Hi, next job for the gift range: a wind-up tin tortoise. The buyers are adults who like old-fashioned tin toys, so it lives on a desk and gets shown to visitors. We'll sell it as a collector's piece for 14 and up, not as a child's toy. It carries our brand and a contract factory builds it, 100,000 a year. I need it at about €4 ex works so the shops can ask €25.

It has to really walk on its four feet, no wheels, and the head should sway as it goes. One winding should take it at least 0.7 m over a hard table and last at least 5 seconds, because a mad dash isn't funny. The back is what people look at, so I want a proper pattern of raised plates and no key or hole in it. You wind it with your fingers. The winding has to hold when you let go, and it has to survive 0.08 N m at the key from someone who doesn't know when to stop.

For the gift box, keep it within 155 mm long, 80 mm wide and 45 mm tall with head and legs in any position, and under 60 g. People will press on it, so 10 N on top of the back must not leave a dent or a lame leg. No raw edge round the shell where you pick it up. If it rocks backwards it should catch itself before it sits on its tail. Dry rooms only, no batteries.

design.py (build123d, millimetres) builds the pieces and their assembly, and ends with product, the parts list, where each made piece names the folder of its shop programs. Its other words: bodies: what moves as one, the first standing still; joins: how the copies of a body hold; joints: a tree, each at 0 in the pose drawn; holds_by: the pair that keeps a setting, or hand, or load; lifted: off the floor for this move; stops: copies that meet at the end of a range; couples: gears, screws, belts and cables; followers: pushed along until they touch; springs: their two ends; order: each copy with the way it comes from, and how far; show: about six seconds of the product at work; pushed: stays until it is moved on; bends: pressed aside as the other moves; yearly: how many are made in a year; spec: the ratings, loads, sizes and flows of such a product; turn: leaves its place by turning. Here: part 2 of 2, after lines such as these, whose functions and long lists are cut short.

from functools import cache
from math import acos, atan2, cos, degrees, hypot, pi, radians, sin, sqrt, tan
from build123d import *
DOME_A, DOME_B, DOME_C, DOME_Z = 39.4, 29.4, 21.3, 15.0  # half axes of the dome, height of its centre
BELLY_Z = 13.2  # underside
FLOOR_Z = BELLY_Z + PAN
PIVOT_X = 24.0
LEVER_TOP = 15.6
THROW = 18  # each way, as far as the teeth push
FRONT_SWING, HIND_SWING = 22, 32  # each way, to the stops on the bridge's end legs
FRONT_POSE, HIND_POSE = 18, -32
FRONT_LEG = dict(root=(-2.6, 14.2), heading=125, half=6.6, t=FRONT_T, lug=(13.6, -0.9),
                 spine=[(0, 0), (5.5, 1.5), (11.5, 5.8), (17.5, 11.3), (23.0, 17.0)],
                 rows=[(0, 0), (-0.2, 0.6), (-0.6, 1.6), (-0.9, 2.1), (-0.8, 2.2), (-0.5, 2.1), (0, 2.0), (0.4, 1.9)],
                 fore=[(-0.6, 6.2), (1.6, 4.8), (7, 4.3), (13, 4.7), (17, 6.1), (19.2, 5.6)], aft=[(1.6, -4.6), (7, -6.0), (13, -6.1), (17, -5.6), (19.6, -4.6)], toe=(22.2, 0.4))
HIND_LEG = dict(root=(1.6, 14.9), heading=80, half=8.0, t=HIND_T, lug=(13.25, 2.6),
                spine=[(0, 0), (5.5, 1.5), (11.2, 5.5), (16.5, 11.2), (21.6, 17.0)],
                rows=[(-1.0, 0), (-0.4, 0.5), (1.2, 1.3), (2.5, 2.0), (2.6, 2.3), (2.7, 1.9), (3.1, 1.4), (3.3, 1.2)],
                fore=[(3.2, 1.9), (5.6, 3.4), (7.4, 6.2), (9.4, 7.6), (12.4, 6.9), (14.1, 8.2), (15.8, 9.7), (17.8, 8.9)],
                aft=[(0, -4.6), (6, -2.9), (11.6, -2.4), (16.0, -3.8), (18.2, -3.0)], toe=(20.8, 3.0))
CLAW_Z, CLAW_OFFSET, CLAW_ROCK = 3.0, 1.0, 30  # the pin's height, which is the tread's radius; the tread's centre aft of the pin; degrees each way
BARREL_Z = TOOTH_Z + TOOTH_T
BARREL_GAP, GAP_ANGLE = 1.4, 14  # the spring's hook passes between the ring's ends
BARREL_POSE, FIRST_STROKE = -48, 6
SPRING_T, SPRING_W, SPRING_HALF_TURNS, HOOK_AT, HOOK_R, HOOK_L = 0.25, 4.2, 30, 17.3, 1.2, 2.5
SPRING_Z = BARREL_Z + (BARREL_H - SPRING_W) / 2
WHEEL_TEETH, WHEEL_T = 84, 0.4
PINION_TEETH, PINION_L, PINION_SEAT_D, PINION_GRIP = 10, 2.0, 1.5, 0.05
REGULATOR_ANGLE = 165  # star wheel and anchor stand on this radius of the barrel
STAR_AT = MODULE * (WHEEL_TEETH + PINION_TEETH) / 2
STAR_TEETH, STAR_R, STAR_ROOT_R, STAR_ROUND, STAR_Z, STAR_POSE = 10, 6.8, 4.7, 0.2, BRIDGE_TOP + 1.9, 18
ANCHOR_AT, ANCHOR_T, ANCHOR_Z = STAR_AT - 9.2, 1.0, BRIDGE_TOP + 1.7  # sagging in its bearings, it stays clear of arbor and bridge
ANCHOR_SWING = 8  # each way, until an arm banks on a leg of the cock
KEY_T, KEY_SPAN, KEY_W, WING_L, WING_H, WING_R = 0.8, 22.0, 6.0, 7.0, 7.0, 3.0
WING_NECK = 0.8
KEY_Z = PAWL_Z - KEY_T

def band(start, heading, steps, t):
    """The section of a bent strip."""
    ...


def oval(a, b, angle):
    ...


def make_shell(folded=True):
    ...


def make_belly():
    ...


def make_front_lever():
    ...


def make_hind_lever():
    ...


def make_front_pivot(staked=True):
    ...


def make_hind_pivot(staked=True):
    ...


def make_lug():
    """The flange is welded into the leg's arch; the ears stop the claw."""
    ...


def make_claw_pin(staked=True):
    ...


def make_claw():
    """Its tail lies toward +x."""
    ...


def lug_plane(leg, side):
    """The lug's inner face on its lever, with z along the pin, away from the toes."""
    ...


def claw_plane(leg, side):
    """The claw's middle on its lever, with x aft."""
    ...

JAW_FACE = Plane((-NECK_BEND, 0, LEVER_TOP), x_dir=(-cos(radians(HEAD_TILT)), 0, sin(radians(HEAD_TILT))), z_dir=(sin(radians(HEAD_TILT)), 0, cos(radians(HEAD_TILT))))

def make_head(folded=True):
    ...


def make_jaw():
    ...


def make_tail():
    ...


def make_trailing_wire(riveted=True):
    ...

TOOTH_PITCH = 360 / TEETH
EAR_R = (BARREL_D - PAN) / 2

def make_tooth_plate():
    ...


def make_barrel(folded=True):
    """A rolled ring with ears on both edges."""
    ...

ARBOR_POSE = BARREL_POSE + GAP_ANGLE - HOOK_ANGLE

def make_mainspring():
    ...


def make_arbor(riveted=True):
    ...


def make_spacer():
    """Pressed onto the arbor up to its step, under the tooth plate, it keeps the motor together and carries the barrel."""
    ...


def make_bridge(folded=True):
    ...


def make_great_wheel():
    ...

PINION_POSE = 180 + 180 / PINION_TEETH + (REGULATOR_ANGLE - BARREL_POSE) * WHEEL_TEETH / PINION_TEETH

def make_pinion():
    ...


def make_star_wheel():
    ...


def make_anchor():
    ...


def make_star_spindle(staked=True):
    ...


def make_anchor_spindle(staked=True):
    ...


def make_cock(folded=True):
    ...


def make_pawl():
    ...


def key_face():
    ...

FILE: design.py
def make_key():
    """A bar with a thumb wing bent down at each end."""
    section = band((KEY_W / 2, KEY_Z + KEY_T / 2), 0, [WING_NECK, (-90, 1.5 * KEY_T), WING_H - 2 * KEY_T], KEY_T)
    with BuildPart() as wing:
        extrude(Plane.YZ.offset(KEY_SPAN / 2 - WING_L) * section, amount=WING_L, dir=(1, 0, 0))
        fillet(wing.edges().filter_by(Axis.Y).group_by(Axis.Z)[0], WING_R)
    with BuildPart() as key:
        with BuildSketch(Plane.XY.offset(KEY_Z)):
            add(key_face())
        extrude(amount=KEY_T)
        with PolarLocations(0, 2):
            add(wing.part)
    return key.part


if __name__ == "__main__":
    front = Pos(-PIVOT_X, 0) * Rot(0, 0, FRONT_POSE)
    hind = Pos(PIVOT_X, 0) * Rot(0, 0, HIND_POSE)
    drum, stem = Rot(0, 0, BARREL_POSE), Rot(0, 0, ARBOR_POSE)
    deck = Rot(0, 0, REGULATOR_ANGLE)
    star, anchor = deck * Pos(STAR_AT, 0), deck * Pos(ANCHOR_AT, 0)
    feet = [(place, leg, side) for place, leg in ((front, FRONT_LEG), (hind, HIND_LEG)) for side in (-1, 1)]
    lug, pin, claw = make_lug(), make_claw_pin(), make_claw()
    assembly = Compound(children=[
        Location() * make_shell(),  # Shell-1
        Location() * make_belly(),  # Belly-1
        Location() * make_bridge(),  # Bridge-1
        Location() * make_tail(),  # Tail-1
        Location() * make_trailing_wire(),  # Trailing wire-1
        Pos(0, 0, FLOOR_Z) * make_spacer(),  # Spacer-1
        front * make_front_lever(),  # Front lever-1
        front * make_head(),  # Head-1
        front * JAW_FACE.location * make_jaw(),  # Jaw-1
        hind * make_hind_lever(),  # Hind lever-1
        front * make_front_pivot(),  # Front pivot-1
        hind * make_hind_pivot(),  # Hind pivot-1
        *[place * lug_plane(leg, side).location * lug for place, leg, side in feet],  # Lug
        *[place * lug_plane(leg, side).location * pin for place, leg, side in feet],  # Claw pin
        *[place * claw_plane(leg, side).location * claw for place, leg, side in feet],  # Claw
        drum * make_tooth_plate(),  # Tooth plate-1
        drum * make_barrel(),  # Barrel-1
        drum * make_great_wheel(),  # Great wheel-1
        stem * make_mainspring(),  # Mainspring-1
        stem * make_arbor(),  # Arbor-1
        stem * make_pawl(),  # Pawl-1
        stem * make_key(),  # Key-1
        star * make_star_spindle(),  # Star spindle-1
        star * Rot(0, 0, PINION_POSE) * make_pinion(),  # Pinion-1
        star * Rot(0, 0, STAR_POSE) * make_star_wheel(),  # Star wheel-1
        anchor * make_anchor_spindle(),  # Anchor spindle-1
        anchor * make_anchor(),  # Anchor-1
        deck * make_cock(),  # Cock-1
    ])

MAROON, BROWN = "#3d1418 paint", "#2b1d1c paint"
UP, DOWN = [0, 0, 1], [0, 0, -1]
TINPLATE = "steel DC01"  # tinplate
HEADING_WIRE = "cold-heading steel C10C"


def made(folder, finish, material=TINPLATE, **more):
    return {"folder": folder, "material": material, "finish": finish, **more}


def put(copy, way, travel=15):
    return {"put": [copy], "from": way, "travel": travel}


def at(radius, angle, z):
    return [*tuple(oval(radius, radius, angle))[:2], z]


LEVERS = [("front swing", "Front lever-1", [-FRONT_SWING - FRONT_POSE, FRONT_SWING - FRONT_POSE]),
          ("hind swing", "Hind lever-1", [-HIND_SWING - HIND_POSE, HIND_SWING - HIND_POSE])]
# Each foot: its number, its name, its lever, and the planes of its lug and its claw as the toy stands
FEET = [(2 * k + j + 1, f"{hand} {end} claw", end, *(Plane(Pos(x, 0) * Rot(0, 0, pose) * plane(leg, side).location) for plane in (lug_plane, claw_plane)))
        for k, (end, leg, x, pose) in enumerate((("front", FRONT_LEG, -PIVOT_X, FRONT_POSE), ("hind", HIND_LEG, PIVOT_X, HIND_POSE)))
        for j, (hand, side) in enumerate((("left", -1), ("right", 1)))]


def on_feet(end, *pieces):
    return [f"{piece}-{n}" for n, _, lever_end, *_ in FEET if lever_end == end for piece in pieces]


def fit_lugs(end):
    """Each pin is staked in its lug, and the lug is welded under its foot."""
    return [step for n, _, lever_end, lug, _ in FEET if lever_end == end for step in (
        {"group": f"lug {n}", "steps": [{"put": [f"Lug-{n}"]}, put(f"Claw pin-{n}", list(lug.z_dir), 5)]}, put(f"@lug {n}", DOWN, 10))]


def fit_claws(end):
    return [put(f"Claw-{n}", list(lug.z_dir), 5) for n, _, lever_end, lug, _ in FEET if lever_end == end]


def stride(k):
    """Half a tooth's pitch, in which two diagonal feet go back and rise on their claws."""
    pushing = (2, 3) if k % 2 else (1, 4)
    return {"move": {"barrel": FIRST_STROKE + k * TOOTH_PITCH / 2, **{name: CLAW_ROCK * (n in pushing) for n, name, *_ in FEET}}, "seconds": 0.15, "steady": True}


product = {
    "name": "Wind-up tin tortoise",
    "yearly": 100000,
    "pieces": {
        "Shell": made("shell", MAROON, set=True),
        "Belly": made("belly", BROWN),
        "Bridge": made("bridge", "tin", set=True),
        "Tail": made("tail", BROWN),
        "Trailing wire": made("trailing_wire", "#54423a paint", HEADING_WIRE, set=True),
        "Spacer": made("spacer", "brass", "brass C260"),
        "Front lever": made("front_lever", BROWN),
        "Head": made("head", BROWN, set=True),
        "Jaw": made("jaw", BROWN),
        "Hind lever": made("hind_lever", BROWN),
        "Front pivot": made("front_pivot", "steel", HEADING_WIRE, set=True),
        "Hind pivot": made("hind_pivot", "steel", HEADING_WIRE, set=True),
        "Lug": made("lug", BROWN),
        "Claw pin": made("claw_pin", "zinc steel", HEADING_WIRE, set=True),
        "Claw": made("claw", "black rubber", "rubber NR"),
        "Tooth plate": made("tooth_plate", "steel"),
        "Barrel": made("barrel", "tin", set=True),
        "Great wheel": made("great_wheel", "steel"),
        "Mainspring": made("mainspring", "blackened steel", "spring steel", flexible=True),
        "Arbor": made("arbor", "steel", HEADING_WIRE, set=True),
        "Pawl": made("pawl", "blackened steel", "spring steel", flexible=True),
        "Key": made("key", "nickel"),
        "Star spindle": made("star_spindle", "steel", HEADING_WIRE, set=True),
        "Pinion": made("pinion", "brass", "brass C260"),
        "Star wheel": made("star_wheel", "brass", "brass C260"),
        "Anchor spindle": made("anchor_spindle", "steel", HEADING_WIRE, set=True),
        "Anchor": made("anchor", "steel"),
        "Cock": made("cock", "tin", set=True),
    },
    "bodies": {
        "frame": ["Shell-1", "Belly-1", "Bridge-1", "Cock-1", "Tail-1", "Trailing wire-1"],
        "key": ["Arbor-1", "Spacer-1", "Pawl-1", "Key-1"],
        "barrel": ["Barrel-1", "Tooth plate-1", "Great wheel-1", "Mainspring-1"],  # the spring's inner end turns with the key
        "front legs": ["Front lever-1", "Front pivot-1", "Head-1", "Jaw-1", *on_feet("front", "Lug", "Claw pin")],
        "hind legs": ["Hind lever-1", "Hind pivot-1", *on_feet("hind", "Lug", "Claw pin")],
        **{name: [f"Claw-{n}"] for n, name, *_ in FEET},
        "star wheel": ["Star spindle-1", "Pinion-1", "Star wheel-1"],
        "anchor": ["Anchor spindle-1", "Anchor-1"],
    },
    "joins": [
        ["Shell-1", "Belly-1", "stake"], ["Bridge-1", "Belly-1", "stake"], ["Bridge-1", "Tail-1", "stake"], ["Cock-1", "Bridge-1", "stake"],
        ["Barrel-1", "Tooth plate-1", "stake"], ["Barrel-1", "Great wheel-1", "stake"], ["Head-1", "Front lever-1", "stake"], ["Head-1", "Jaw-1", "stake"],
        # Spindles upset over what they carry
        ["Arbor-1", "Key-1", "stake"], ["Front pivot-1", "Front lever-1", "stake"], ["Hind pivot-1", "Hind lever-1", "stake"],
        ["Star spindle-1", "Star wheel-1", "stake"], ["Anchor spindle-1", "Anchor-1", "stake"],
        *([f"Claw pin-{n}", f"Lug-{n}", "stake"] for n, *_ in FEET),
        ["Star spindle-1", "Pinion-1", "press"],  # on a knurl
        ["Arbor-1", "Spacer-1", "press"],
        # Spot welds, before painting; the neck has four, two beside its arch and two behind it
        ["Head-1", "Front lever-1", "weld"],
        *([f"Lug-{n}", f"{end.title()} lever-1", "weld"] for n, _, end, *_ in FEET),
        ["Trailing wire-1", "Belly-1", "stake"],
        # Soft solder, on faces that are masked from the paint
        ["Trailing wire-1", "Belly-1", "solder"], ["Tail-1", "Belly-1", "solder"],
    ],
    "joints": [
        # The key turns one way only, and only until the spring is tight
        {"name": "wind", "type": "hinge", "on": "frame", "moves": "key", "at": [0, 0, BELLY_Z], "axis": UP, "holds_by": ["Pawl-1", "Belly-1"]},
        {"name": "barrel", "type": "hinge", "on": "frame", "moves": "barrel", "at": [0, 0, BARREL_Z], "axis": UP},
        {"name": "front swing", "type": "hinge", "on": "frame", "moves": "front legs", "at": [-PIVOT_X, 0, LEVER_TOP], "axis": UP, "range": LEVERS[0][-1]},
        {"name": "hind swing", "type": "hinge", "on": "frame", "moves": "hind legs", "at": [PIVOT_X, 0, LEVER_TOP], "axis": UP, "range": LEVERS[1][-1]},
        {"name": "star", "type": "hinge", "on": "frame", "moves": "star wheel", "at": at(STAR_AT, REGULATOR_ANGLE, STAR_Z), "axis": UP},
        {"name": "beat", "type": "hinge", "on": "frame", "moves": "anchor", "at": at(ANCHOR_AT, REGULATOR_ANGLE, ANCHOR_Z), "axis": UP, "range": [-ANCHOR_SWING, ANCHOR_SWING]},
        # The floor works the claws; turned the positive way, a claw raises its foot
        *({"name": name, "type": "hinge", "on": f"{end} legs", "moves": name, "at": list(claw.origin), "axis": list(-claw.z_dir),
           "range": [-CLAW_ROCK, CLAW_ROCK], "holds_by": "load", "lifted": True} for _, name, end, _, claw in FEET),
    ],
    "stops": [*({"joint": joint, "at": end, "between": [copy, "Bridge-1"]} for joint, copy, ends in LEVERS for end in ends),
              *({"joint": "beat", "at": s * ANCHOR_SWING, "between": ["Anchor-1", "Cock-1"]} for s in (1, -1)),
              *({"joint": name, "at": s * CLAW_ROCK, "between": [f"Claw-{n}", f"Lug-{n}"]} for n, name, *_ in FEET for s in (1, -1))],
    "couples": [{"follows": "star", "drive": "barrel", "ratio": -WHEEL_TEETH / PINION_TEETH, "between": ["Pinion-1", "Great wheel-1"]}],
    "followers": [*({"joint": joint, "between": [copy, "Tooth plate-1"], "pushed": True} for joint, copy, *_ in LEVERS),
                  {"joint": "beat", "between": ["Anchor-1", "Star wheel-1"], "pushed": True}],
    "bends": [["Pawl-1", "Belly-1"]],
    "springs": [{"copy": "Mainspring-1", "from": ["key", [0, 0, SPRING_Z + SPRING_W / 2]], "to": ["barrel", at(EAR_R, BARREL_POSE + GAP_ANGLE, SPRING_Z + SPRING_W / 2)]}],
    "spec": {"grams": 49,
             "work": [{"drive": "barrel", "by": "spring", "out": joint, "travel": 2 * THROW, "newtons": 5, "rated": 55} for joint, *_ in LEVERS],
             "loads": [{"joint": "wind", "newton_metres": 0.08}, {"on": "Shell-1", "newtons": 10, "way": DOWN, "at": [0, 0, DOME_Z + DOME_C]}]},
    "order": [
        {"put": ["Belly-1"]},
        put("Tail-1", DOWN),
        put("Trailing wire-1", DOWN),
        {"group": "front", "steps": [{"put": ["Front lever-1"]}, *fit_lugs("front"), put("Head-1", UP, 20), put("Jaw-1", DOWN, 25), put("Front pivot-1", DOWN), *fit_claws("front")]},
        put("@front", UP, 30),
        {"group": "hind", "steps": [{"put": ["Hind lever-1"]}, *fit_lugs("hind"), put("Hind pivot-1", DOWN), *fit_claws("hind")]},
        {**put("@hind", UP, 30), "turn": {"at": [PIVOT_X, 0, LEVER_TOP], "axis": UP, "angle": -HIND_POSE}},
        {"group": "motor", "steps": [{"put": ["Tooth plate-1"]}, put("Barrel-1", UP), put("Arbor-1", UP, 20), put("Spacer-1", DOWN), put("Mainspring-1", UP), put("Great wheel-1", UP)]},
        put("@motor", UP, 25),
        # The key is riveted before the bridge goes on, so that an anvil can back the arbor's top
        put("Pawl-1", DOWN),
        put("Key-1", DOWN),
        {"group": "star", "steps": [{"put": ["Star spindle-1"]}, put("Star wheel-1", UP)]},
        {"group": "anchor", "steps": [{"put": ["Anchor spindle-1"]}, put("Anchor-1", UP)]},
        {"group": "regulator", "steps": [{"put": ["Bridge-1"]}, put("@star", UP), put("Pinion-1", DOWN), put("@anchor", UP), put("Cock-1", UP)]},
        put("@regulator", UP, 25),
        put("Shell-1", UP, 30),
    ],
    "show": [{"move": {"wind": 1800}, "seconds": 2.5}, *map(stride, range(1, 25))],
}
